# Fluid pressure regulator with gauge

## Who needs it and why
Finishing shops feed paint or adhesive from one pressurised line to several spray guns. Each gun needs its own lower, steady pressure. We want a spring-operated fluid pressure regulator with a gauge, one per gun. It is a mid-priced trade product, about 4,000 a year.

## Performance
- Supply up to 17.2 bar (250 psi). Every wetted part, outlet side and gauge included, must withstand it.
- Outlet adjustable from 0.5 to 6.5 bar; turned fully down, it passes nothing.
- At 10 L/min of water-thin paint, 15 bar supply and a 5 bar setting, the outlet sags by at most 0.8 bar.
- With the gun shut, a 10 bar change in supply shifts the outlet by at most 0.3 bar.

## Use
- Clockwise raises the pressure: whole range in 8 turns or fewer, at 4 N m or less.
- Passers-by must not be able to alter the setting.
- For colour changes the operator opens it wide in 3 turns or fewer, then returns to the old setting.
- Pigment wears valves. A fitter must renew the valve without opening the setting side.

## Fit
- It hangs in fixed pipework that can't be turned.
- Supply: 3/8 NPSM male fitting with a 60° cone seat, horizontal.
- Outlet: 3/8 NPT male pipe, pointing up from below. Its axis is 44.7 ±0.5 mm from the regulator's inlet end; the outlet face is 46 ±0.5 mm below the inlet axis.
- Gauge: trade type, 1/4 NPT bottom connection. Dial centre at least 150 mm above the inlet axis, to clear hoses, and read from the side opposite the supply.
- Within 300 mm high, 110 mm wide and 150 mm long, without loose tools.
- At most 1.5 kg.

## Environment
Indoor spray booth, 5 to 40 °C; water-based and solvent paints, solvent wiping.

## Maker
A fittings maker with its own turning, milling and assembly. Outside suppliers offer all common casting, forging, moulding, sheet-metal, spring, seal, heat-treatment and plating work, and catalogue parts.

**Design reasoning**

## Three load cases

1. **Regulating.** The force that sets the pressure balances the outlet pressure on a sensing area.
2. **Gun shut, supply changing.** Supply pressure on the valve leaks into that balance, so the sensing area must be large beside the valve.
3. **Flushing with the gun shut.** The valve is held open, so 17.2 bar reaches the outlet side and the gauge. This sizes the closure.

## Sensing area and spring rate

A 10 mm ball on a 45° seat edge seals on 7.07 mm, an area of 39 mm². A diaphragm with a 63 mm opening and a 38 mm centre washer works at about 50.5 mm, or 2,000 mm².

For 10 L/min across a 10 bar drop, fluid leaves the seat at about 0.65 × √(2 × 10⁶ / 1,000) = 29 m/s and needs 5.7 mm². The ball opens 15.7 mm² per mm of lift, so it lifts 0.36 mm.

| Option | At the brief's limits | Result |
|---|---|---|
| 50 mm piston with sliding seal | Assumed friction 0.2 N/mm × 157 mm = 31 N, or 0.16 bar | A third of the lowest setting; paint dries on it |
| Diaphragm working at 35 mm | 39 / 962 × 10 bar = 0.41 bar supply shift | Over 0.3 bar |
| Diaphragm working at 70 mm | Flange grows by about 20 mm, to 112 mm | Too wide |
| **Diaphragm working at 50.5 mm** | 39 / 2,000 × 10 bar = 0.2 bar | Chosen |
| Spring of 120 N/mm | 12.9 mm of travel, 10 turns of 1.25 mm | Over 8 turns |
| Spring of 480 N/mm | 0.36 × 480 / 2,000 = 0.086 N/mm², or 0.86 bar sag from the spring alone | Over 0.8 bar |
| **Spring of 240 N/mm** | 0.43 bar sag from the spring | Chosen |

The spring has 5.6 mm wire, 29 mm outside diameter and 3.2 active coils: 80,000 × 5.6⁴ / (8 × 23.4³ × 3.2) = 240 N/mm.

At 6.5 bar it must give 1,300 N, plus about 50 N for the ball and an estimated 125 N for the diaphragm's fabric. With the nut at its stop and the valve just shut, it is compressed 6.9 mm and gives 1,660 N, enough for about 7.5 bar. A spring 5% soft still reaches about 7 bar.

## A valve that pigment wears slowly

Ball and seat are tungsten carbide. The seat has a land on each face, so it can be turned over when worn. Both sit behind a screwed union at the inlet, and once the supply pipe is drawn back about 30 mm, a fitter reaches them without touching the diaphragm or the setting.

A 3.9 mm stem, carried by the diaphragm's centre, pushes the ball. At rest it stands 0.77 mm off. The slackened main spring has only 0.5 mm of preload, so at nominal sizes it can't open the valve. A small spring lets the stem yield 0.3 mm when it meets the ball, which softens the contact. The diaphragm's centre can travel 2.3 mm before it lands on a ledge in the housing, which leaves 1.2 mm of lift.

## One loose key, two jobs

A fixed handle invites tampering, so a removable T-key does the setting. Its socket turns an M10 screw down inside the cap's neck. The spring nut can't turn in the cap's hexagonal tower, so it slides. The thread is left-handed, so that clockwise pushes the nut toward the diaphragm. Six turns of 1.25 mm end on a stop nut.

For flushing, winding the setting up would lose it, and a bypass cock adds another wet passage to clean. Instead, the key's other end turns a hollow M20 screw that carries the whole adjuster inward. With the diaphragm flat, the adjuster's tip meets its centre after 0.7 mm and pushes it the full 2.3 mm: 3 mm, two turns. Turned back against the neck's lip, the screw restores the setting. A hexagonal thrust washer, also held by the tower, keeps the turning flush screw from dragging the adjuster round.

Flushing at the top setting compresses the spring by 8.7 mm, to 2,090 N and about 980 MPa (Wahl). It is then 32.8 mm long and 29.1 mm when solid.

## Keeping 17.2 bar in

Six 1/4-20 screws hold cap to housing. Pressure over the 63 mm opening lifts with 1.72 × 3,117 = 5.4 kN. At 5 N m each screw clamps with about 5 / (0.2 × 0.00635) = 3.9 kN, 23 kN in all. They also squeeze the diaphragm's rim from 1.5 to 1.25 mm.

At the centre, diaphragm and fibre gasket, 2.0 mm together, are closed to 1.55 mm by a metal shoulder, so the jam nut can't crush them. PTFE O-rings seal the union and the stem housing, each squeezed to a fixed depth.

The gauge reads to 20.7 bar, because a flush against a shut gun puts 17.2 bar on it. A riser lifts its dial to 179 mm.

The same flush puts 17.2 bar on the gun and its hose, and a pair chosen for the 6.5 bar setting could burst. So the uppermost flat of the cap's tower is laser marked HOSE AND GUN / RATED AT LEAST / 17.2 BAR. In 2.5 mm letters the longest line takes about 30 mm of the flat's 35 mm. Solvent wiping doesn't lift a laser mark, as it can ink. The instructions say the same.

## What each piece is made of, and how

| Pieces | Material | Process at 4,000 a year | What it asks |
|---|---|---|---|
| Housing | 316 stainless | Investment cast, machined, passivated | Stock on sealing faces. A 95 × 37 mm bar blank would weigh 2.1 kg |
| Cap | Aluminium A380 | Die cast; bores and threads cut; warning laser marked | 2° draft outside, 1.3° inside, tower walls 2.4 to 2.9 mm |
| Stem housing, retaining screw, union, swivel nut | 316 | Turned from hexagon bar; swivel lip swaged | Stock hexagons, thread run-outs |
| Stem, riser | 316 | Turned; stem's tab milled | Short stem; taper threads on riser |
| Jam nut, flush screw, key body and bar | Free-cutting steel | Turned, hexagons broached, zinc plated | Pilot hole below the key's socket |
| Diaphragm washer | S355 | Turned, zinc plated | Rounded rim |
| Adjusting screw | 42CrMo4 | Turned, hexagon milled, zinc plated | Reliefs at shoulders |
| Adjusting nut | Brass C360 | Turned from hexagon bar | Runs on steel without galling |
| Thrust washer | Spring steel | Laser cut, phosphated | Stock thickness |
| Diaphragm; flat gaskets | Nitrile on nylon, PTFE faced; cellulose fibre, PET | Steel-rule die | Even sheet thickness |
| Main spring; two small springs | Spring steel; 304 | Coiled | Main spring's ends ground |

Bought: ball, seat, O-rings, cap screws, M8 lock nut and gauge.

## Order of assembly

1. Stack fibre gasket, diaphragm and washer on the stem housing; tighten the jam nut to 35 N m.
2. Add stem, its spring, O-ring and retaining screw.
3. Put the flush screw into the cap from inside. Build nut, stop nut and thrust washer onto the adjusting screw.
4. Lay diaphragm assembly, main spring, adjuster and cap on the housing, the cap's marked flat toward the gauge port; tighten the six screws crosswise.
5. Load seat gasket, seat, ball and spring from the inlet, then the union with its swaged swivel nut.
6. Fit riser and gauge with sealant, dial away from the supply. Press the bar into the key.

## Check against the brief

Release waits for the open points below, and first for room to draw out the union, which hangs on the buyer's answer.

| Target | Verdict |
|---|---|
| 17.2 bar on all wetted parts | To be tested; the screws clamp with four times the lifting force |
| 0.5 to 6.5 bar | To be tested; about 7.5 bar calculated, resting on the fabric estimate |
| Shut when turned down | Shown at nominal sizes only: 0.77 mm gap against 0.5 mm of preload. The tolerances of spring length, stem and seat must be added up; if they exceed the 0.27 mm between, the stem must be shorter |
| Sag 0.8 bar at most | To be tested; the spring alone gives 0.43 bar, and the fabric's stiffness adds to it |
| Supply shift 0.3 bar at most | Met by calculation, 0.2 bar |
| 8 turns, 4 N m | Met: 6 turns; 2,040 N × 1.3 mm = 2.7 N m, greased, friction 0.1 |
| No casual resetting | Met against bare hands, as the key is taken away; a slim 7 mm socket would still turn the screw, so the buyer must say whether the neck needs a lockable plug |
| Flush in 3 turns, setting kept | Met: 2 turns |
| Valve renewed separately | Not met in fixed pipework: the setting side stays shut, but the union sits 19.5 mm deep in the housing and its swivel nut up to 9.5 mm over the supply fitting, so the supply pipe must be drawn back about 30 mm to make room. Question to the buyer: can it be, or may a flexible hose, with slack enough to draw back, go in ahead of the regulator? |
| Threads and positions | Met: 44.4 to 44.7 mm over the swivel's play, and 46 mm |
| Fits fixed pipework | Not met unless the supply pipe can be drawn back: the whole regulator turns as it screws onto the outlet pipe, and its cap's neck sweeps a circle of about 85 mm radius round that pipe, so for fitting and removal the supply pipe must be drawn back a good 50 mm. The question above must be put for this distance too |
| Dial 150 mm up, facing away from the supply | Met: 179 mm |
| 300 × 110 × 150 mm | Met: 258 × 93 × 129.5 mm |
| 1.5 kg | To be tested; estimated 1.3 kg |
| 5 to 40 °C, paints and solvents | Not shown: diaphragm and fibre gasket need a soak test in both kinds of paint and the wiping solvent; a gasket that swells must give way to PTFE |
| Mid price | Not costed; needs suppliers' prices and machining times at 4,000 a year |

Trade-offs I accept, save where a point is left open:

- The 20.7 bar gauge has 0.7 bar steps, coarse at low settings.
- There is no relief. Lowering the setting needs the gun opened, and a flush against a shut gun loads the hose with full supply pressure. Only the marking on the cap and the instructions keep a weaker hose or gun off the outlet. This hazard is open: the buyer must say whether all hoses and guns bear 17.2 bar; if not, the outlet needs a relief valve.
- Sag grows when the supply is lower, because the ball must lift further.
- The diaphragm's rim has no metal stop, so its squeeze depends on screw torque.
- The cellulose gasket touches the fluid; open until the soak test.
- The riser has 1.2 mm of wall at its threaded mouth. Open: the stress from the gauge's tightened taper thread must be worked out, and the wall thickened if it is too high.
- Air trapped in the riser holds paint back from the gauge but shrinks under pressure, so it is no full barrier.
- The swaged swivel nut can't be replaced without its union.

design.py (build123d, millimetres) builds the pieces and their assembly, and ends with product, the parts list, where each made piece names the folder of its shop programs. Its other words: bodies: what moves as one, the first standing still; joins: how the copies of a body hold; joints: a tree, each at 0 in the pose drawn; after: joints that move first; holds_by: the pair that keeps a setting, or hand, or load; stops: copies that meet at the end of a range; couples: gears, screws, belts and cables; followers: pushed along until they touch; springs: their two ends; order: each copy with the way it comes from, and how far; show: about six seconds of the product at work; stands: false if it is held, hung or bolted down; mounted: what a wall, door or bench holds; set: formed after fitting; comes_out: pulls right out; pushed: stays until it is moved on; bends: pressed aside as the other moves; yearly: how many are made in a year; spec: the ratings, loads, sizes and flows of such a product. Part 1 of 2:

FILE: design.py
"""Spring-operated fluid pressure regulator, with gauge and key."""
from math import radians, sqrt, tan

from build123d import *


# Threads: major diameter, pitch and, for pipe threads, the tap drill
NPT_14, NPT_38 = (13.6, 25.4 / 18, 11.1), (17.05, 25.4 / 18, 14.5)  # 1/4 NPT and 3/8 NPT to ASME B1.20.1, at the port's mouth
NPT_TAPER, NPT_HEIGHT, NPT_14_HAND_TIGHT = 1 / 16, 0.8 * 25.4 / 18, 5.8  # three more turns make the joint wrench-tight
NPSM_38 = (17.1, 25.4 / 18, 15.4)  # 3/8 NPSM
UNC_14 = (6.35, 25.4 / 20)  # 1/4-20 UNC
UNION_THREAD, NECK_THREAD, RETAINER_THREAD, STOP_THREAD = (20, 1.5), (18, 1), (12, 1), (8, 1.25)
FLUSH_THREAD, ADJUST_THREAD = (20, 1.5), (10, 1.25)  # both left-handed
BREAK = 0.4  # chamfer on turned edges
FLEX_R = 1.5  # on the edges that the diaphragm bends over

# Flange and screws
FLANGE_D, BOLT_CIRCLE, BOLTS, BOLT_HOLE = 93, 80, 6, 6.8
SCREW_L, SCREW_HEAD_D, SCREW_KEY = 12.7, 9.5, 4.76  # 1/4-20 x 1/2 in socket head cap screw in a counterbore, tightened to 5 N m
HEX_TURN = 45  # where the corners of tower, union and swivel nut stand

# Housing: z = 0 is the diaphragm's face
RIM_T, RIM_STEP, FLANGE_T = 2.5, 0.3, 9
SCREW_SEAT, COUNTERBORE_D = 3.8, 10
BACK_D, BACK_DEPTH, INLET_D, INLET_DEPTH = 76, 17, 26, 34.5
PORT_DEPTH, PORT_FACE, GAUGE_BOSS_W, OUTLET_BOSS_W = 13.5, 46, 22, 24
PORT_THREAD_L, PORT_DRILL_L = 12.5, 19
BOWL_D, LEDGE_DEPTH, WELL_D, WELL_DEPTH = 63, 6.8, 25, 8
TROUGH_W, TROUGH_START, TROUGH_END, TROUGH_DEPTH = 12, 9, 29, 19
THROAT_D, POCKET_D, POCKET_DEPTH, POCKET_CHAMFER, STEP_DEPTH = 8, 15.2, 11.5, 0.2, 15.5
INLET_RELIEF_D, INLET_RELIEF_W, X_RELIEF = 20.2, 2.5, -19.5  # the union's thread runs out here, so that its nose clamps the seat

# Valve
SEAT_D, SEAT_BORE, SEAT_T, SEAT_LAND, SEAT_GASKET_T, BALL_D = 15, 6.8, 3, 0.3, 0.5, 10
ORING_BORE, ORING_CORD, GLAND_DEPTH = 15, 1.5, 1.25  # the ring slips onto the union unstretched, and is squeezed against the housing's step

# Union and swivel nut
UNION_AF, UNION_HEX_AT, UNION_HEX_L, INLET_TO_GAUGE = 22, 20, 6, 44.7
UNION_NECK_D, UNION_NECK_AT, UNION_HEAD_D, UNION_HEAD_AT, UNION_L = 13, 29.7, 15.2, 32, 38.7
UNION_BORE, CHAMBER_D, CHAMBER_L, SPRING_POCKET_D, SPRING_POCKET_L = 8, 12, 13, 10.5, 18.5
NOSE_D, UNION_THREAD_AT, UNION_RELIEF_D, UNION_RELIEF_W = 18.3, 6.5, 18, 2.5
CONE_L, CONE_ANGLE = 4.5, 60  # sealing cone of the 3/8 NPSM swivel
SWIVEL_HEX_L, SWIVEL_L, SWIVEL_COLLAR_D = 7.5, 13.2, 21.5
SWIVEL_LIP_D, SWIVEL_LIP_T, SWIVEL_THREAD_L = 13.3, 2, 9.5

# Diaphragm assembly
DIAPHRAGM_T, FIBRE_D, FIBRE_T, WASHER_D, WASHER_T, JAM_AF, JAM_T = 1.5, 31.5, 0.5, 38, 2, 27, 4
DIAPHRAGM_GAP = 1.25  # the screws squeeze the diaphragm's rim to this
SHOULDER_L = 1.55  # the jam nut, at 35 N m, squeezes fibre gasket and diaphragm together to this, and holds the washer on the stem housing's shoulder
DIAPHRAGM_TOL, FIBRE_TOL, SHOULDER_TOL = 0.1, 0.05, 0.02  # each way; the diaphragm's centre stays squeezed by 15 to 29%
CARRIER_AF, CARRIER_T, CARRIER_FLOOR, CARRIER_L, CARRIER_SHOULDER_D, PILOT_D, PILOT_L = 32, 4.2, 2.5, 15.5, 20, 16.8, 3.2
CARRIER_BORE, CARRIER_THREAD_L, NECK_THREAD_END, DIAPHRAGM_HOLE, WASHER_HOLE = 11, 11.5, 7.3, 20.2, 18.2
RING_BORE, RING_CORD, RING_SEAT_D, RING_SUNK = 12, 1, 14.2, 0.8  # the retaining screw squeezes its gasket flush, and lands on metal
RETAINER_AF, RETAINER_HEAD_D, RETAINER_HEAD, RETAINER_L, RETAINER_THREAD_L = 16, 17.2, 4, 10.7, 8.5
RETAINER_CORE_D, RETAINER_RELIEF_W = 10.6, 2
DISH_D, DISH_DEPTH, STEM_POCKET_D, STEM_POCKET_L = 9, 0.8, 4.5, 10.5
STEM_HOLE, STEM_D, STEM_COLLAR_D, STEM_COLLAR_T, TAB_W, TAB_H, OVERTRAVEL = 4, 3.9, 10, 2, 2.8, 3, 0.3
STEM_GAP = 0.8  # more than the main spring's preload, so that the slackened valve stays shut
SLOT_W, SLOT_DEPTH = 3, 3.2

# Cap: z = 0 is its flange face
CAP_FLANGE_T, DOME_D, DOME_H, CAP_H = 8, 69, 16, 70
TOWER_AF, TOWER_DRAFT, TOWER_CORNER, TOWER_BLEND = 39, 2, 5, 4
SHOULDER_H, SHOULDER_R, NECK_D, NECK_H, TIP_D, MOUTH_D, LIP_T = 53, 11, 28.5, 60.5, 22.5, 15, 3.5
GUIDE_AF, GUIDE_DRAFT, GUIDE_CORNER, CEILING_H, CEILING_D, STOP_H, STOP_D = 33, 1.3, 3, 57, 27, 2.5, 41
RECESS_R, RECESS_W, RECESS_DEPTH, RECESS_ARC, FLUSH_RELIEF_D, FLUSH_RELIEF_W = 39.5, 7, 5, 32, 20.2, 3
VENT_D, VENT_R, VENT_TURN = 2.5, 26, -45  # the dry room breathes here, and weeps if the diaphragm fails

# Adjuster
FLUSH_L, FLUSH_AF, THRUST_AF, THRUST_CORNER, THRUST_HOLE, THRUST_T = 11.5, 13, 30, 6, 8.6, 2
DRIVE_AF, DRIVE_L, JOURNAL_D, COLLAR_D, COLLAR_T = 7, 7, 8.4, 14, 2
ADJUST_TIP_D, ADJUST_TIP_R, TIP_GAP, ADJUST_RELIEF_D, ADJUST_RELIEF_W = 6.4, 0.6, 0.7, 8.3, 2.5
NUT_AF, NUT_T, BOSS_D, BOSS_L, ADJUST_TURNS = 30, 4, 17, 10, 6  # six turns give 7.5 bar, and end on the stop nut
STOP_NUT_AF, STOP_NUT_T, LOCK_D, LOCK_T, STOP_THREAD_L, STOP_RELIEF_D, STOP_RELIEF_W = 13, 6.8, 12.2, 2.4, 11, 6.4, 2  # ISO 7040 M8

# Riser and gauge
RISER_D, RISER_SHANK_D, RISER_SHANK_L, RISER_L, RISER_BORE, PIPE_GRIP, PIPE_THREAD_L = 16, 14.3, 18, 87.5, 8, 10, 14
GAUGE_H, CASE_D, CASE_BACK, BEZEL_D, BEZEL_BACK, BEZEL_FRONT, WINDOW_D = 179, 60.5, 8.5, 65, 10.5, 18.5, 59
DIAL_AT, DIAL_T, WINDOW_AT, WINDOW_T, SOCKET_AF, SOCKET_END = 10, 0.6, 16.5, 1.5, 14, 38
SCALE_ZERO, SCALE_SWEEP, SCALE_STEPS, TICK_R, TICK_L = 225, 270, 30, 28.5, 3  # 0 to 300 psi by tens
FULL_SCALE = 20.7  # bar; flushing with the gun shut puts the whole inlet pressure on the gauge
POINTER_L, POINTER_TAIL, HUB_D, SPINDLE_D = 22, 15.5, 7.5, 2

# Key: the socket drives the adjusting screw, the hexagon the flush screw
KEY_AF, KEY_L, KEY_SOCKET_D, KEY_SOCKET_L, KEY_GAP = 12.7, 36, 12.2, 15, 18
KEY_SOCKET_AF, KEY_SOCKET_DEPTH, KEY_PILOT_DEPTH = 7.2, 7.5, 9.5
BAR_AT, BAR_HOLE, BAR_L, BAR_D = 21, 6, 75, 5.95
BAR_TIGHT, BAR_SEAT_L = 0.03, 12  # only the middle of the bar grips

# Stations along the regulator's axis, from the housing's face; the valve is shut, the setting at its lowest, and there is no pressure
AXIS_Z = FLANGE_D / 2
X_SEAT = -POCKET_DEPTH - SEAT_GASKET_T - SEAT_T
X_BALL = X_SEAT + SEAT_BORE / 2 + SEAT_LAND - BALL_D / sqrt(2)
X_INLET = -PORT_DEPTH - INLET_TO_GAUGE
X_CARRIER = DIAPHRAGM_GAP - SHOULDER_L - CARRIER_T
X_STEM = X_CARRIER + CARRIER_FLOOR
X_JAM = DIAPHRAGM_GAP + WASHER_T
X_RETAINER = X_CARRIER + CARRIER_L
X_FLUSH = DIAPHRAGM_GAP + CAP_H - LIP_T - FLUSH_L
X_ADJUST = X_FLUSH - THRUST_T
X_NUT = X_ADJUST - COLLAR_T - NUT_T
X_KEY = DIAPHRAGM_GAP + CAP_H + KEY_GAP
X_DIAL = DIAL_AT - PORT_DEPTH
GAUGE_STEM = GAUGE_H - PORT_FACE - RISER_L + PIPE_GRIP
STEM_L = round(X_STEM - X_BALL - BALL_D / 2 - STEM_GAP, 1)
ADJUST_L = X_ADJUST - (X_RETAINER + RETAINER_HEAD - DISH_DEPTH + TIP_GAP)
LIFT, BACK_TRAVEL, NUT_TRAVEL = LEDGE_DEPTH + X_CARRIER, STOP_H - WASHER_T, ADJUST_TURNS * ADJUST_THREAD[1]
STOP_AT = COLLAR_T + NUT_T + BOSS_L + NUT_TRAVEL
CARRIER_SHOULDER = DIAPHRAGM_GAP - X_CARRIER
SPIGOT_L = STEP_DEPTH + GLAND_DEPTH + X_SEAT

# Springs: wire, outside diameter, active coils, preload in mm, and the two seats
MAIN_SPRING = (5.6, 29, 3.2, 0.5, X_JAM + JAM_T, X_NUT)
STEM_SPRING = (0.6, 4.2, 6, 3, X_STEM + STEM_COLLAR_T + TAB_H, X_RETAINER - RETAINER_L + STEM_POCKET_L)
BALL_SPRING = (1, 10, 5, 3, X_SEAT - SPRING_POCKET_L, X_BALL - 3)


def outline(points, plane=Plane.XZ):
    """A closed outline through (r, z) or (r, z, corner radius)."""
    with BuildSketch(plane) as sketch:
        Polygon(*[p[:2] for p in points], align=None)
        for r, z, radius in [p for p in points if len(p) == 3]:
            fillet(sketch.vertices().sort_by_distance((r, z, 0))[0], radius)
    return sketch.sketch


def hexagon(af, z=0, turn=0, corner=0):
    with BuildSketch(Plane.XY.offset(z)) as sketch:
        RegularPolygon(af / 2, 6, major_radius=False, rotation=turn)
        if corner:
            fillet(sketch.vertices(), corner)
    return sketch.sketch


def hex_rim(af, z0, z1):
    """The turned outline of a hexagon from z0 to z1: corners taken off, both edges chamfered."""
    flat, corner = af / 2 - 0.2, round(0.56 * af, 1)
    slope = round((corner - flat) / 2, 1)
    return [(flat, z0), (corner, z0 + slope), (corner, z1 - slope), (flat, z1)]


def bore(d, z0, z1):
    """The outline of a plain hole or shaft."""
    return outline([(0, z0), (d / 2, z0), (d / 2, z1), (0, z1)])


def groove(d, z0, z1):
    """The outline of a groove, from its root outward."""
    return outline([(d / 2, z0), (d, z0), (d, z1), (d / 2, z1)])


def drilled(d, mouth, depth):
    """The outline of a drilled hole with its 140 degree point; depth is negative downward."""
    return outline([(0, mouth), (d / 2, mouth), (d / 2, mouth + depth), (0, mouth + depth + 0.182 * d * depth / abs(depth))])


def tap_drill(thread):
    return thread[2] if len(thread) == 3 else round(thread[0] - thread[1], 1)


def port(thread):
    # A taper port has its thread's full size at the mouth, and is drawn plain at the size of its inner end
    return round(thread[0] - NPT_TAPER * PORT_THREAD_L, 1), thread[1]


def flat_ring(d, hole, t):
    with BuildPart() as ring:
        with BuildSketch():
            Circle(d / 2)
            Circle(hole / 2, mode=Mode.SUBTRACT)
        extrude(amount=t)
    return ring.part


def port_plane(side):
    """On the housing: z out of the gauge port (1) or the outlet (-1)."""
    return Plane((0, side * PORT_FACE, -PORT_DEPTH), x_dir=(0, 0, 1), z_dir=(0, side, 0))


PORTS = [(1, GAUGE_BOSS_W, NPT_14), (-1, OUTLET_BOSS_W, NPT_38)]


def housing_outside(stock=0):
    """The housing's outer form, with stock on the flange's face and the inlet boss."""
    r, depth = FLANGE_D / 2, PORT_DEPTH + OUTLET_BOSS_W / 2 + 1
    with BuildPart() as bosses:  # they slope down into the back of the bowl
        for side, width, _ in PORTS:
            with BuildSketch(port_plane(side).offset(1)):
                Circle(width / 2)
                Rectangle(PORT_DEPTH - RIM_T, width, align=(Align.MIN, Align.CENTER))
            extrude(amount=-PORT_FACE - 1)
        slope = [(0, 0), (0, 1 - BACK_DEPTH), (INLET_D / 2 - 3, 1 - BACK_DEPTH), (TROUGH_END - 2, -depth), (r + 9, -depth), (r + 9, 0)]
        revolve(outline(slope), mode=Mode.INTERSECT)
    with BuildPart() as outside:
        rim = [(r, stock), (r, -RIM_T), (r - RIM_STEP, -RIM_T), (r - RIM_STEP, 0.6 - FLANGE_T), (r - RIM_STEP - 0.6, -FLANGE_T)]
        revolve(outline([(0, stock), *rim, (BACK_D / 2, -FLANGE_T, 3),
                         (INLET_D / 2, -BACK_DEPTH, 2), (INLET_D / 2, -INLET_DEPTH - stock), (0, -INLET_DEPTH - stock)]))
        add(bosses.part)
        fillet(outside.edges().filter_by(Axis.Y).filter_by_position(Axis.Z, -FLANGE_T - 0.1, -FLANGE_T + 0.1), 1.5)
        with Locations(*[port_plane(side) for side, *_ in PORTS]), Locations((PORT_DEPTH - RIM_T, 0, 0)):  # the ports' faces
            Box(2 * OUTLET_BOSS_W, 2 * OUTLET_BOSS_W, 2, align=(Align.MAX, Align.CENTER, Align.MIN), mode=Mode.SUBTRACT)
    return outside.part


def housing_bowl():  # the wet room, with a trough to each port and a ledge that stops the valve's lift
    with BuildPart() as trough:
        side_view = [(TROUGH_START, 2), (TROUGH_START, 1 - WELL_DEPTH), (TROUGH_END - 4, -TROUGH_DEPTH, 3),
                     (TROUGH_END, -TROUGH_DEPTH, 2.5), (TROUGH_END, 2)]
        extrude(outline(side_view, Plane.YZ), TROUGH_W / 2, both=True)
        fillet([e for e in trough.edges() if abs(e.center().X) > 1 and e.center().Y > TROUGH_START + 1 and e.center().Z < 0], 2)
    with BuildPart() as bowl:
        lip = [(BOWL_D / 2 + FLEX_R + 0.1, 2), (BOWL_D / 2 + FLEX_R + 0.1, 0), (BOWL_D / 2, 0, FLEX_R)]
        revolve(outline([(0, 2), *lip, (BOWL_D / 2, -LEDGE_DEPTH, 5), (WELL_D / 2, -LEDGE_DEPTH, 1),
                         (WELL_D / 2 - 1.5, -WELL_DEPTH, 2), (0, -WELL_DEPTH)]))
        with PolarLocations(0, 2):
            add(trough.part)
    return bowl.part


INLET = [(tap_drill(UNION_THREAD) / 2, -INLET_DEPTH), (tap_drill(UNION_THREAD) / 2, -STEP_DEPTH), (POCKET_D / 2 + POCKET_CHAMFER, -STEP_DEPTH),
         (POCKET_D / 2, POCKET_CHAMFER - STEP_DEPTH), (POCKET_D / 2, -POCKET_DEPTH), (THROAT_D / 2, -POCKET_DEPTH)]


def make_housing():
    with BuildPart() as housing:
        add(housing_outside())
        add(housing_bowl(), mode=Mode.SUBTRACT)
        revolve(outline([(0, -INLET_DEPTH), *INLET, (THROAT_D / 2, 0), (0, 0)]), mode=Mode.SUBTRACT)
        revolve(bore(UNION_THREAD[0], -INLET_DEPTH, X_RELIEF), mode=Mode.SUBTRACT)
        revolve(bore(INLET_RELIEF_D, X_RELIEF - INLET_RELIEF_W, X_RELIEF), mode=Mode.SUBTRACT)
        for side, _, thread in PORTS:  # 1/4 NPT gauge port, 3/8 NPT outlet
            with Locations(port_plane(side)):
                CounterSinkHole(port(thread)[0] / 2, thread[0] / 2, PORT_THREAD_L, 90)
            drill = port_plane(side) * drilled(tap_drill(thread), 0, -PORT_DRILL_L)
            revolve(drill, Axis((0, 0, -PORT_DEPTH), (0, 1, 0)), mode=Mode.SUBTRACT)
        with Locations(Plane((0, 0, -BACK_DEPTH), x_dir=(1, 0, 0), z_dir=(0, 0, -1))), PolarLocations(BOLT_CIRCLE / 2, BOLTS):
            CounterBoreHole(BOLT_HOLE / 2, COUNTERBORE_D / 2, BACK_DEPTH - SCREW_SEAT)
    return housing.part


def cap_outside(stock=0):
    """Flange, dome, hexagonal tower and neck, with stock on the flange's face."""
    r, shoulder, crown = FLANGE_D / 2, (TOWER_AF / 2 + 1, SHOULDER_H), (NECK_D / 2, NECK_H)
    with BuildPart() as tower:
        extrude(hexagon(TOWER_AF, CAP_FLANGE_T / 2, HEX_TURN, TOWER_CORNER), CAP_H, taper=TOWER_DRAFT)
        with BuildSketch(Plane.XZ):
            with BuildLine():
                Polyline(crown, (TIP_D / 2, CAP_H), (0, CAP_H), (0, 0), (DOME_D / 2, 0), shoulder)
                RadiusArc(shoulder, crown, -SHOULDER_R)
            make_face()
        revolve(mode=Mode.INTERSECT)
        fillet(tower.edges().sort_by(Axis.Z)[-1], 0.8)
    with BuildPart() as outside:
        revolve(outline([(0, -stock), (r + stock / 30, -stock), (r - 0.3, CAP_FLANGE_T, 1), (DOME_D / 2, CAP_FLANGE_T), (NECK_D / 2, DOME_H), (0, DOME_H)]))
        add(tower.part)
        fillet([e for e in outside.edges() if CAP_FLANGE_T + 1 < e.center().Z < DOME_H and e.length < TOWER_AF], TOWER_BLEND)
    return outside.part


def cap_inside():  # the hexagonal guide of nut and thrust washer, the dry room whose step stops the diaphragm, recesses between the screws
    with BuildPart() as inside:
        extrude(hexagon(GUIDE_AF, STOP_H, HEX_TURN, GUIDE_CORNER), CEILING_H, taper=GUIDE_DRAFT)
        ceiling = [(0, 0), (CEILING_D / 2 + 9, 0), (CEILING_D / 2 + 9, CEILING_H - 5), (CEILING_D / 2, CEILING_H), (0, CEILING_H)]
        revolve(outline(ceiling), mode=Mode.INTERSECT)
        fillet(inside.edges().filter_by_position(Axis.Z, SHOULDER_H, CEILING_H - 0.1).filter_by(lambda e: e.geom_type != GeomType.LINE), 0.8)
        lip = [(BOWL_D / 2 + FLEX_R + 0.1, -1), (BOWL_D / 2 + FLEX_R, 0), (BOWL_D / 2, 0, FLEX_R)]
        revolve(outline([(0, -1), *lip, (BOWL_D / 2 - 0.5, CAP_FLANGE_T - 2.5, 1.5),
                         (STOP_D / 2 + 0.5, CAP_FLANGE_T + 1.5, 1.5), (STOP_D / 2, STOP_H, 1), (0, STOP_H)]))
        with BuildSketch(Plane.XY.offset(-1)), PolarLocations(0, BOLTS):
            SlotArc(Edge.make_circle(RECESS_R, start_angle=180 / BOLTS - RECESS_ARC / 2, end_angle=180 / BOLTS + RECESS_ARC / 2), RECESS_W)
        extrude(amount=RECESS_DEPTH + 1, taper=5)
        fillet(inside.faces().filter_by(Plane.XY).filter_by_position(Axis.Z, RECESS_DEPTH, RECESS_DEPTH + 0.1).edges(), 1)
    return inside.part


def make_cap():
    with BuildPart() as cap:
        add(cap_outside())
        add(cap_inside(), mode=Mode.SUBTRACT)
        revolve(bore(MOUTH_D, STOP_H, CAP_H), mode=Mode.SUBTRACT)
        revolve(bore(FLUSH_THREAD[0], STOP_H, CAP_H - LIP_T), mode=Mode.SUBTRACT)
        revolve(bore(FLUSH_RELIEF_D, CAP_H - LIP_T - FLUSH_RELIEF_W, CAP_H - LIP_T), mode=Mode.SUBTRACT)
        with PolarLocations(BOLT_CIRCLE / 2, BOLTS):
            Hole(UNC_14[0] / 2, CAP_FLANGE_T + 1)
        with PolarLocations(VENT_R, 1, VENT_TURN):
            Hole(VENT_D / 2, DOME_H)
    return cap.part

def make_diaphragm():
    with BuildPart() as diaphragm:
        add(flat_ring(FLANGE_D, DIAPHRAGM_HOLE, DIAPHRAGM_T))
        with PolarLocations(BOLT_CIRCLE / 2, BOLTS):
            Hole(BOLT_HOLE / 2)
    return diaphragm.part


def make_fibre_gasket():
    return flat_ring(FIBRE_D, DIAPHRAGM_HOLE, FIBRE_T)


DIAPHRAGM_WASHER = [(WASHER_D / 2, 0, FLEX_R), (WASHER_D / 2, WASHER_T)]


def make_diaphragm_washer():
    with BuildPart() as washer:
        revolve(outline([(0, 0), *DIAPHRAGM_WASHER, (0, WASHER_T)]))
        Hole(WASHER_HOLE / 2)
    return washer.part

def make_thrust_washer():  # the tower keeps it from turning, so that the flush screw can't drag the adjusting screw round
    with BuildPart() as washer:
        extrude(hexagon(THRUST_AF, corner=THRUST_CORNER), THRUST_T)
        Hole(THRUST_HOLE / 2)
    return washer.part


def make_seat_gasket():
    return flat_ring(SEAT_D, THROAT_D, SEAT_GASKET_T)


def make_seat():  # reversible, with a lapped land for the ball on each side
    with BuildPart() as seat:
        add(flat_ring(SEAT_D, SEAT_BORE, SEAT_T))
        chamfer(seat.edges().filter_by(GeomType.CIRCLE), SEAT_LAND)
    return seat.part


STEM_HOUSING = [*hex_rim(CARRIER_AF, 0, CARRIER_T), (CARRIER_SHOULDER_D / 2, CARRIER_T), (CARRIER_SHOULDER_D / 2, CARRIER_SHOULDER),
                (NECK_THREAD[0] / 2, CARRIER_SHOULDER), (NECK_THREAD[0] / 2, CARRIER_L - PILOT_L - 0.6),
                (PILOT_D / 2, CARRIER_L - PILOT_L), (PILOT_D / 2, CARRIER_L)]


def make_stem_housing():
    with BuildPart() as housing:
        revolve(outline([(0, 0), *STEM_HOUSING, (0, CARRIER_L)]))
        extrude(hexagon(CARRIER_AF), CARRIER_L, mode=Mode.INTERSECT)
        with Locations((0, 0, CARRIER_L)):
            CounterBoreHole(RETAINER_THREAD[0] / 2, RING_SEAT_D / 2, RING_SUNK, CARRIER_THREAD_L)
            Hole(CARRIER_BORE / 2, CARRIER_L - CARRIER_FLOOR)
            Hole(STEM_HOLE / 2)
    return housing.part


JAM_NUT = hex_rim(JAM_AF, 0, JAM_T)


def make_jam_nut():
    with BuildPart() as nut:
        revolve(outline([(0, 0), *JAM_NUT, (0, JAM_T)]))
        extrude(hexagon(JAM_AF), JAM_T, mode=Mode.INTERSECT)
        Hole(NECK_THREAD[0] / 2)
    return nut.part


STEM = [(STEM_D / 2 - BREAK, -STEM_L), (STEM_D / 2, BREAK - STEM_L), (STEM_D / 2, 0),
        (STEM_COLLAR_D / 2, 0), (STEM_COLLAR_D / 2, STEM_COLLAR_T + TAB_H)]


def make_stem():
    with BuildPart() as stem:
        revolve(outline([(0, -STEM_L), *STEM, (0, STEM_COLLAR_T + TAB_H)]))
        with BuildSketch(Plane.XY.offset(STEM_COLLAR_T)):  # the tab
            with GridLocations(0, TAB_W + STEM_COLLAR_D, 1, 2):
                Rectangle(STEM_COLLAR_D + 1, STEM_COLLAR_D)
        extrude(amount=TAB_H, mode=Mode.SUBTRACT)
    return stem.part


RETAINING_SCREW = [(RETAINER_CORE_D / 2, -RETAINER_L), (RETAINER_CORE_D / 2, -RETAINER_THREAD_L - 0.7), (RETAINER_THREAD[0] / 2, -RETAINER_THREAD_L),
                   (RETAINER_THREAD[0] / 2, 0), (RETAINER_HEAD_D / 2, 0), (RETAINER_HEAD_D / 2, RETAINER_HEAD - BREAK), (RETAINER_AF / 2 - 0.2, RETAINER_HEAD)]
RETAINER_RELIEF = (RETAINER_CORE_D, -RETAINER_RELIEF_W, 0)


def make_retaining_screw():
    with BuildPart() as screw:
        revolve(outline([(0, -RETAINER_L), *RETAINING_SCREW, (0, RETAINER_HEAD)]))
        extrude(hexagon(RETAINER_AF), RETAINER_L, both=True, mode=Mode.INTERSECT)
        revolve(groove(*RETAINER_RELIEF), mode=Mode.SUBTRACT)
        with Locations((0, 0, RETAINER_HEAD)):
            Hole(DISH_D / 2, DISH_DEPTH)
        with Locations(Plane((0, 0, -RETAINER_L), x_dir=(1, 0, 0), z_dir=(0, 0, -1))):
            Hole(STEM_POCKET_D / 2, STEM_POCKET_L)
            Box(RETAINER_AF, SLOT_W, 2 * SLOT_DEPTH, mode=Mode.SUBTRACT)
    return screw.part


ADJUSTING_NUT = [(BOSS_D / 2 - 1, -BOSS_L), (BOSS_D / 2, 1 - BOSS_L), (BOSS_D / 2, 0), *hex_rim(NUT_AF, 0, NUT_T)]


def make_adjusting_nut():  # its boss centres the main spring, and lands on the stop nut at the highest setting
    with BuildPart() as nut:
        revolve(outline([(0, -BOSS_L), *ADJUSTING_NUT, (0, NUT_T)]))
        extrude(hexagon(NUT_AF), BOSS_L, both=True, mode=Mode.INTERSECT)
        Hole(ADJUST_THREAD[0] / 2)
    return nut.part


ADJUSTING_SHANK = [(ADJUST_TIP_D / 2, -ADJUST_L, ADJUST_TIP_R), (ADJUST_TIP_D / 2, -STOP_AT - STOP_THREAD_L - 0.8),
                   (STOP_THREAD[0] / 2, -STOP_AT - STOP_THREAD_L), (STOP_THREAD[0] / 2, -STOP_AT), (ADJUST_THREAD[0] / 2 - BREAK, -STOP_AT),
                   (ADJUST_THREAD[0] / 2, BREAK - STOP_AT), (ADJUST_THREAD[0] / 2, -COLLAR_T), (COLLAR_D / 2, -COLLAR_T)]
ADJUSTING_HEAD = [(COLLAR_D / 2, 0), (JOURNAL_D / 2, 0), (JOURNAL_D / 2, THRUST_T + DRIVE_L - 0.8), (JOURNAL_D / 2 - 0.8, THRUST_T + DRIVE_L)]
ADJUST_RELIEF = (ADJUST_RELIEF_D, -COLLAR_T - ADJUST_RELIEF_W, -COLLAR_T)
STOP_RELIEF = (STOP_RELIEF_D, -STOP_AT - STOP_RELIEF_W, -STOP_AT)


def make_adjusting_screw():
    with BuildPart() as screw:
        revolve(outline([(0, -ADJUST_L), *ADJUSTING_SHANK, *ADJUSTING_HEAD, (0, THRUST_T + DRIVE_L)]))
        for sizes in (ADJUST_RELIEF, STOP_RELIEF):
            revolve(groove(*sizes), mode=Mode.SUBTRACT)
        with BuildSketch(Plane.XY.offset(THRUST_T)):  # hexagon for the key's socket
            Circle(COLLAR_D / 2)
            add(hexagon(DRIVE_AF), mode=Mode.SUBTRACT)
        extrude(amount=DRIVE_L, mode=Mode.SUBTRACT)
    return screw.part


def make_stop_nut():  # a lock nut, tight on the adjusting screw's shoulder
    with BuildPart() as nut:
        revolve(outline([(0, 0), *hex_rim(STOP_NUT_AF, 0, STOP_NUT_T), (LOCK_D / 2, STOP_NUT_T), (LOCK_D / 2, STOP_NUT_T + LOCK_T, 1), (0, STOP_NUT_T + LOCK_T)]))
        extrude(hexagon(STOP_NUT_AF), STOP_NUT_T + LOCK_T, mode=Mode.INTERSECT)
        Hole(STOP_THREAD[0] / 2)
    return nut.part


FLUSH_SCREW = [(FLUSH_THREAD[0] / 2 - 1, 0), (FLUSH_THREAD[0] / 2, 1), (FLUSH_THREAD[0] / 2, FLUSH_L - 1), (FLUSH_THREAD[0] / 2 - 1, FLUSH_L)]


def make_flush_screw():
    with BuildPart() as screw:
        revolve(outline([(0, 0), *FLUSH_SCREW, (0, FLUSH_L)]))
        extrude(hexagon(FLUSH_AF), FLUSH_L, mode=Mode.SUBTRACT)
    return screw.part


UNION_NOSE = [(ORING_BORE / 2 - 0.2, 0), (ORING_BORE / 2, -BREAK), (ORING_BORE / 2, -SPIGOT_L), (NOSE_D / 2, -SPIGOT_L), (NOSE_D / 2, 0.8 - UNION_THREAD_AT),
              (UNION_THREAD[0] / 2, -UNION_THREAD_AT), (UNION_THREAD[0] / 2, -UNION_HEX_AT)]
UNION_HEX = hex_rim(UNION_AF, -UNION_HEX_AT - UNION_HEX_L, -UNION_HEX_AT)[::-1]
UNION_TAIL = [(UNION_HEAD_D / 2, 0.7 - UNION_NECK_AT), (UNION_HEAD_D / 2, CONE_L - UNION_L),
              (UNION_HEAD_D / 2 - CONE_L * tan(radians(CONE_ANGLE / 2)), -UNION_L)]
UNION_RELIEF = (UNION_RELIEF_D, -UNION_HEX_AT, UNION_RELIEF_W - UNION_HEX_AT)
SWIVEL_GROOVE = (UNION_NECK_D, -UNION_HEAD_AT, -UNION_NECK_AT)


def make_union_body():
    with BuildPart() as union:
        revolve(outline([(0, 0), *UNION_NOSE, *UNION_HEX, *UNION_TAIL, (0, -UNION_L)]))
        extrude(hexagon(UNION_AF), -UNION_L, mode=Mode.INTERSECT)
        for sizes in (UNION_RELIEF, SWIVEL_GROOVE):
            revolve(groove(*sizes), mode=Mode.SUBTRACT)
        CounterBoreHole(SPRING_POCKET_D / 2, CHAMBER_D / 2, CHAMBER_L, SPRING_POCKET_L)
        Hole(UNION_BORE / 2)
    return union.part


SWIVEL_NUT = [*hex_rim(UNION_AF, 0, SWIVEL_HEX_L)[:3], (SWIVEL_COLLAR_D / 2, SWIVEL_HEX_L), (SWIVEL_COLLAR_D / 2, SWIVEL_L - SWIVEL_LIP_T)]


def swivel_nut(end, lip_d):
    with BuildPart() as nut:
        revolve(outline([(0, 0), *SWIVEL_NUT, end, (0, end[1])]))
        extrude(hexagon(UNION_AF), end[1], mode=Mode.INTERSECT)
        revolve(bore(NPSM_38[0], 0, SWIVEL_THREAD_L), mode=Mode.SUBTRACT)
        revolve(bore(tap_drill(NPSM_38), 0, SWIVEL_L - SWIVEL_LIP_T), mode=Mode.SUBTRACT)
        Hole(lip_d / 2)
    return nut.part


def make_swivel_nut():  # 3/8 NPSM female; its lip is swaged in behind the union's head
    return swivel_nut((SWIVEL_COLLAR_D / 2 - 1.2, SWIVEL_L), SWIVEL_LIP_D)


RISER = [(NPT_14[0] / 2 - 1.3, -PIPE_GRIP), ((NPT_14[0] - NPT_TAPER * (NPT_14_HAND_TIGHT - 1.2)) / 2, 1.2 - PIPE_GRIP),
         (NPT_14[0] / 2, NPT_14_HAND_TIGHT - PIPE_GRIP), (NPT_14[0] / 2, PIPE_THREAD_L - PIPE_GRIP),
         (RISER_SHANK_D / 2, PIPE_THREAD_L - PIPE_GRIP + 0.5), (RISER_SHANK_D / 2, RISER_SHANK_L - 1), (RISER_D / 2, RISER_SHANK_L), (RISER_D / 2, RISER_L)]


def make_riser():  # 1/4 NPT, male below and female above
    with BuildPart() as riser:
        revolve(outline([(0, -PIPE_GRIP), *RISER, (0, RISER_L)]))
        revolve(drilled(tap_drill(NPT_14), RISER_L, -PORT_DRILL_L), mode=Mode.SUBTRACT)
        with Locations((0, 0, RISER_L)):
            CounterSinkHole(port(NPT_14)[0] / 2, NPT_14[0] / 2, PORT_THREAD_L, 90)
            Hole(RISER_BORE / 2)
    return riser.part


KEY_BODY = [(KEY_SOCKET_D / 2 - BREAK, 0), (KEY_SOCKET_D / 2, BREAK), (KEY_SOCKET_D / 2, KEY_SOCKET_L), *hex_rim(KEY_AF, KEY_SOCKET_L, KEY_L)[1:]]


def make_key_body():
    with BuildPart() as key:
        revolve(outline([(0, 0), *KEY_BODY, (0, KEY_L)]))
        extrude(hexagon(KEY_AF), KEY_L, mode=Mode.INTERSECT)
        revolve(drilled(KEY_SOCKET_AF, 0, KEY_PILOT_DEPTH), mode=Mode.SUBTRACT)
        extrude(hexagon(KEY_SOCKET_AF), KEY_SOCKET_DEPTH, mode=Mode.SUBTRACT)
        with Locations(Plane.XZ.shift_origin((0, 0, BAR_AT))):
            Hole(BAR_HOLE / 2)
    return key.part


def make_key_bar():
    with BuildPart() as bar:
        Cylinder(BAR_D / 2, BAR_L)
        chamfer(bar.edges().filter_by(GeomType.CIRCLE), BREAK)
        Cylinder((BAR_HOLE + BAR_TIGHT) / 2, BAR_SEAT_L)
    return bar.part


def coil(wire, outer, coils, preload, start, end):
    return flat_ring(outer, outer - 2 * wire, end - start)


def make_main_spring():
    return coil(*MAIN_SPRING)


def make_stem_spring():
    return coil(*STEM_SPRING)


def make_ball_spring():
    return coil(*BALL_SPRING)


def make_ball():
    with BuildPart() as ball:
        Sphere(BALL_D / 2)
    return ball.part


def make_o_ring(hole=ORING_BORE, cord=ORING_CORD):
    with BuildPart() as ring:
        Torus((hole + cord) / 2, cord / 2)
    return ring.part


def make_retainer_gasket():
    return make_o_ring(RING_BORE, RING_CORD)


def make_cap_screw():
    with BuildPart() as screw:
        revolve(bore(SCREW_HEAD_D, 0, UNC_14[0]))
        revolve(bore(UNC_14[0], -SCREW_L, 0))
        chamfer([screw.edges().sort_by(Axis.Z)[k] for k in (0, -1)], 0.6)
        extrude(hexagon(SCREW_KEY, UNC_14[0]), -3.5, mode=Mode.SUBTRACT)
    return screw.part


def make_gauge_case():  # z = 0 is the plane of the stem; 1/4 NPT bottom connection
    with BuildPart() as case:
        revolve(outline([(0, -CASE_BACK), (CASE_D / 2, -CASE_BACK, 1), (CASE_D / 2, BEZEL_BACK), (BEZEL_D / 2, BEZEL_BACK, 0.5),
                         (BEZEL_D / 2, BEZEL_FRONT, 2), (WINDOW_D / 2, BEZEL_FRONT), (WINDOW_D / 2, DIAL_AT - DIAL_T), (0, DIAL_AT - DIAL_T)]))
        with BuildSketch(Plane.XZ.offset(SOCKET_END)):
            Rectangle(SOCKET_AF, SOCKET_AF)
        extrude(amount=CASE_D / 2 - 2 - SOCKET_END)
        with Locations(Plane.XZ.offset(GAUGE_STEM)):
            Cylinder(NPT_14[0] / 2, GAUGE_STEM - SOCKET_END, align=(Align.CENTER, Align.CENTER, Align.MAX))
            Hole(2, PIPE_THREAD_L)
        with Locations((0, 0, DIAL_AT)):
            Hole(SPINDLE_D / 2 + 0.05, 5)
    return case.part


def make_gauge_dial():
    with BuildPart() as dial:
        add(flat_ring(WINDOW_D, SPINDLE_D + 1, DIAL_T))
        with BuildSketch(Plane.XY.offset(DIAL_T)):  # engraved ticks
            with PolarLocations(TICK_R, SCALE_STEPS + 1, SCALE_ZERO - SCALE_SWEEP, SCALE_SWEEP, endpoint=True):
                Rectangle(TICK_L, 0.5, align=(Align.MAX, Align.CENTER))
        extrude(amount=-0.3, mode=Mode.SUBTRACT)
    return dial.part


def make_gauge_window():
    with BuildPart() as window:
        revolve(bore(WINDOW_D, 0, WINDOW_T))
    return window.part


def make_gauge_pointer():
    with BuildPart() as pointer:
        with BuildSketch(Plane.XY.offset(1)):
            Polygon((POINTER_L, 0), (POINTER_L, 0.3), (0, 1.6), (-4, 0.8), (-POINTER_TAIL, 1.1), (-POINTER_TAIL, 0), align=None)
            mirror(about=Plane.XZ)
        extrude(amount=0.5)
        revolve(bore(HUB_D, 1, 2))
        revolve(bore(SPINDLE_D, -5, 1))
    return pointer.part


def at(x, turn=0, up=0):
    """A place on the regulator's axis, or `up` above it; the piece's z points to the neck."""
    return Pos(x, 0, AXIS_Z + up) * Plane.YZ.location * Rot(Z=turn)


def axis_point(x, up=0):
    return [x, 0, AXIS_Z + up]


def thread(size, male, start, end):
    ends = [[0, 0, z] if isinstance(z, (int, float)) else list(z) for z in (start, end)]
    return {"male": male, "d": size[0], "pitch": size[1], "from": ends[0], "to": ends[1]}


def made(name, material, finish, *threads, **more):
    return name, {"folder": name.lower().replace(" ", "_"), "material": material, "finish": finish, "threads": list(threads), **more}

if __name__ == "__main__":
    cap_screw = make_cap_screw()
    assembly = Compound(children=[
        at(0) * make_housing(),  # Housing-1
        at(DIAPHRAGM_GAP) * make_cap(),  # Cap-1
        at(0) * make_diaphragm(),  # Diaphragm-1
        *[at(-SCREW_SEAT) * place * Rot(X=180) * cap_screw for place in PolarLocations(BOLT_CIRCLE / 2, BOLTS)],  # Cap screw
        at(X_CARRIER) * make_stem_housing(),  # Stem housing-1
        at(X_CARRIER + CARRIER_T) * make_fibre_gasket(),  # Fibre gasket-1
        at(DIAPHRAGM_GAP) * make_diaphragm_washer(),  # Diaphragm washer-1
        at(X_JAM, HEX_TURN) * make_jam_nut(),  # Jam nut-1
        at(X_STEM) * make_stem(),  # Stem-1
        at(STEM_SPRING[4]) * make_stem_spring(),  # Stem spring-1
        at(X_RETAINER - RING_SUNK / 2) * make_retainer_gasket(),  # Retainer gasket-1
        at(X_RETAINER) * make_retaining_screw(),  # Retaining screw-1
        at(MAIN_SPRING[4]) * make_main_spring(),  # Main spring-1
        at(X_NUT, HEX_TURN) * make_adjusting_nut(),  # Adjusting nut-1
        at(X_ADJUST) * make_adjusting_screw(),  # Adjusting screw-1
        at(X_ADJUST - STOP_AT) * Rot(X=180) * make_stop_nut(),  # Stop nut-1
        at(X_ADJUST, HEX_TURN) * make_thrust_washer(),  # Thrust washer-1
        at(X_FLUSH) * make_flush_screw(),  # Flush screw-1
        at(X_SEAT + SEAT_T) * make_seat_gasket(),  # Seat gasket-1
        at(X_SEAT) * make_seat(),  # Seat-1
        at(X_BALL) * make_ball(),  # Ball-1
        at(BALL_SPRING[4]) * make_ball_spring(),  # Ball spring-1
        at(X_SEAT, HEX_TURN) * make_union_body(),  # Union body-1
        at(-STEP_DEPTH - GLAND_DEPTH / 2) * make_o_ring(),  # O-ring-1
        at(X_INLET, HEX_TURN) * make_swivel_nut(),  # Swivel nut-1
        Pos(axis_point(-PORT_DEPTH, PORT_FACE)) * make_riser(),  # Riser-1
        at(-PORT_DEPTH, 0, GAUGE_H) * make_gauge_case(),  # Gauge case-1
        at(X_DIAL - DIAL_T, 0, GAUGE_H) * make_gauge_dial(),  # Gauge dial-1
        at(WINDOW_AT - PORT_DEPTH, 0, GAUGE_H) * make_gauge_window(),  # Gauge window-1
        at(X_DIAL, SCALE_ZERO, GAUGE_H) * make_gauge_pointer(),  # Gauge pointer-1
        at(X_KEY) * make_key_body(),  # Key body-1
        Pos(axis_point(X_KEY + BAR_AT)) * make_key_bar(),  # Key bar-1
    ])


STAINLESS, STEEL, GAUGE = "stainless steel 316", "free-cutting steel 11SMnPb30", f"pressure gauge 63 mm, 0-{FULL_SCALE} bar (0-300 psi), 1/4 NPT bottom connection"

DIAPHRAGM_SHEET = f"diaphragm sheet {DIAPHRAGM_T} +-{DIAPHRAGM_TOL} mm overall: nitrile on woven nylon fabric, 50 N/mm or more, with 0.25 mm of PTFE bonded to one face"
FIBRE_SHEET = f"water-resistant gasket sheet {FIBRE_T} +-{FIBRE_TOL} mm: cellulose fibre bound with nitrile"
X, BACK = [1, 0, 0], [-1, 0, 0]
KEY_IN, SHUT_AT = X_FLUSH - X_KEY, -STEM_GAP - OVERTRAVEL
SET, FLUSH = -360 * ADJUST_TURNS, 360 * (TIP_GAP + LIFT) / FLUSH_THREAD[1]  # clockwise sets, anticlockwise flushes
WORKING, PER_BAR = -4.25 * 360, -SCALE_SWEEP / FULL_SCALE  # about 5 bar; the pointer's turn for each bar
SHUT = {"set": WORKING, "diaphragm": SHUT_AT, "overtravel": OVERTRAVEL}  # inlet pressure on the ball pushes the stem home
product = {
    "name": "Spring-operated fluid pressure regulator with gauge",
    "yearly": 4000,
    "pieces": dict([  # the flush and adjusting threads are left-handed, and the NPT threads taper 1 in 16
        made("Housing", STAINLESS, "stainless steel", thread(UNION_THREAD, False, -INLET_DEPTH, X_RELIEF - INLET_RELIEF_W),
             *[thread(port(size), False, port_plane(side).origin, port_plane(side).offset(-PORT_THREAD_L).origin) for side, _, size in PORTS]),
        # laser marked on the uppermost flat of its tower: HOSE AND GUN / RATED AT LEAST / 17.2 BAR
        made("Cap", "aluminium A380", "aluminium", thread(FLUSH_THREAD, False, CEILING_H, CAP_H - LIP_T - FLUSH_RELIEF_W)),
        made("Diaphragm", "rubber NBR", "black rubber", stock=DIAPHRAGM_SHEET),
        made("Stem housing", STAINLESS, "stainless steel", thread(NECK_THREAD, True, CARRIER_L - PILOT_L, NECK_THREAD_END),
             thread(RETAINER_THREAD, False, CARRIER_L - RING_SUNK, CARRIER_L - CARRIER_THREAD_L)),
        made("Fibre gasket", "card", "card", stock=FIBRE_SHEET),
        made("Diaphragm washer", "structural steel S355", "zinc steel"),
        made("Jam nut", STEEL, "zinc steel", thread(NECK_THREAD, False, 0, JAM_T)),
        made("Stem", STAINLESS, "stainless steel"),
        made("Stem spring", "stainless steel 304", "stainless steel"),
        made("Retaining screw", STAINLESS, "stainless steel", thread(RETAINER_THREAD, True, -RETAINER_THREAD_L, -RETAINER_RELIEF_W)),
        made("Main spring", "spring steel", "blackened steel"),
        made("Adjusting nut", "brass C360", "brass", thread(ADJUST_THREAD, False, -BOSS_L, NUT_T)),
        made("Adjusting screw", "alloy steel 42CrMo4", "zinc steel", thread(ADJUST_THREAD, True, BREAK - STOP_AT, -COLLAR_T - ADJUST_RELIEF_W),
             thread(STOP_THREAD, True, -STOP_AT - STOP_THREAD_L, -STOP_AT - STOP_RELIEF_W)),
        made("Thrust washer", "spring steel", "blackened steel"),
        made("Flush screw", STEEL, "zinc steel", thread(FLUSH_THREAD, True, 0, FLUSH_L)),
        made("Seat gasket", "PET", "clear"),
        made("Ball spring", "stainless steel 304", "stainless steel"),
        made("Union body", STAINLESS, "stainless steel", thread(UNION_THREAD, True, -UNION_THREAD_AT, UNION_RELIEF_W - UNION_HEX_AT)),
        made("Swivel nut", STAINLESS, "stainless steel", thread(NPSM_38, False, 0, SWIVEL_THREAD_L), set=True),
        made("Riser", STAINLESS, "stainless steel", thread(NPT_14, True, -PIPE_GRIP, PIPE_THREAD_L - PIPE_GRIP),
             thread(port(NPT_14), False, RISER_L, RISER_L - PORT_THREAD_L)),
        made("Key body", STEEL, "zinc steel"),
        made("Key bar", STEEL, "zinc steel"),
        ("Cap screw", {"bought": "socket head cap screw 1/4-20 x 1/2 in", "material": "alloy steel", "finish": "zinc steel",
                       "threads": [thread(UNC_14, True, 0, -SCREW_L)]}),
        ("Stop nut", {"bought": "ISO7040 M8"}),
        ("Seat", {"bought": "tungsten carbide valve seat 15 x 6.8 x 3, lapped on both sides for a 10 mm ball", "material": "tungsten carbide",
                  "finish": "steel", "grams": 6.2}),
        ("Ball", {"bought": "tungsten carbide ball 10 mm", "material": "tungsten carbide", "finish": "steel", "grams": 7.8}),
        ("O-ring", {"bought": "ORING 15x1.5", "material": "PTFE", "finish": "white plastic"}),
        ("Retainer gasket", {"bought": "ORING 12x1", "material": "PTFE", "finish": "white plastic"}),
        ("Gauge case", {"bought": GAUGE, "material": STAINLESS, "finish": "stainless steel", "grams": 110,
                        "threads": [thread(NPT_14, True, (0, -GAUGE_STEM, 0), (0, -SOCKET_END, 0))]}),
        ("Gauge dial", {"bought": GAUGE, "material": "aluminium", "finish": "white paint", "grams": 4}),
        ("Gauge window", {"bought": GAUGE, "material": "PC", "finish": "clear", "grams": 5}),
        ("Gauge pointer", {"bought": GAUGE, "material": "aluminium", "finish": "black paint", "grams": 0.3}),
    ]),
    "bodies": {
        "frame": ["Housing-1"],
        "carrier": ["Stem housing-1", "Fibre gasket-1", "Diaphragm washer-1", "Jam nut-1", "Retainer gasket-1", "Retaining screw-1"],
        "stem": ["Stem-1"], "ball": ["Ball-1"], "flush screw": ["Flush screw-1"], "thrust washer": ["Thrust washer-1"],
        "adjusting screw": ["Adjusting screw-1", "Stop nut-1"], "nut": ["Adjusting nut-1"], "swivel nut": ["Swivel nut-1"],
        "pointer": ["Gauge pointer-1"], "key": ["Key body-1", "Key bar-1"],
    },
    "joins": [["Key bar-1", "Key body-1", "press"],
              # taper threads, wedged tight with anaerobic sealant, that unscrew for service
              ["Riser-1", "Housing-1", "glue"], ["Gauge case-1", "Riser-1", "glue"]],
    "joints": [
        {"name": "diaphragm", "type": "slide", "on": "frame", "moves": "carrier", "at": axis_point(0), "axis": X, "range": [-LIFT, BACK_TRAVEL],
         "after": {"set": WORKING}, "holds_by": "load"},
        {"name": "overtravel", "type": "slide", "on": "carrier", "moves": "stem", "at": axis_point(X_STEM), "axis": X, "range": [0, OVERTRAVEL]},
        {"name": "valve", "type": "slide", "on": "frame", "moves": "ball", "at": axis_point(X_BALL), "axis": X, "range": [STEM_GAP - LIFT, 0]},
        {"name": "flush", "type": "screw", "on": "frame", "moves": "flush screw", "at": axis_point(X_FLUSH), "axis": X, "pitch": -FLUSH_THREAD[1],
         "range": [0, FLUSH]},
        {"name": "thrust", "type": "slide", "on": "frame", "moves": "thrust washer", "at": axis_point(X_ADJUST), "axis": X, "range": [-TIP_GAP - LIFT, 0],
         "after": {"diaphragm": -LIFT}},
        {"name": "set", "type": "hinge", "on": "thrust washer", "moves": "adjusting screw", "at": axis_point(X_ADJUST + THRUST_T / 2), "axis": X, "range": [SET, 0],
         "holds_by": ["Adjusting screw-1", "Thrust washer-1"]},
        {"name": "nut", "type": "slide", "on": "thrust washer", "moves": "nut", "at": axis_point(X_NUT), "axis": X, "range": [-NUT_TRAVEL, 0]},
        # the key is a loose tool; turned end for end, it drives the flush screw in the same way
        {"name": "key", "type": "slide", "on": "adjusting screw", "moves": "key", "at": axis_point(X_FLUSH), "axis": X, "range": [KEY_IN, 0],
         "comes_out": True, "holds_by": "hand"},
        {"name": "swivel", "type": "hinge", "on": "frame", "moves": "swivel nut", "at": axis_point(X_INLET + SWIVEL_L), "axis": X},  # greased; a tight hose locks it
        {"name": "pointer", "type": "hinge", "on": "frame", "moves": "pointer", "at": axis_point(X_DIAL, GAUGE_H), "axis": X,
         "range": [-SCALE_SWEEP, 0], "holds_by": "load"},
    ],
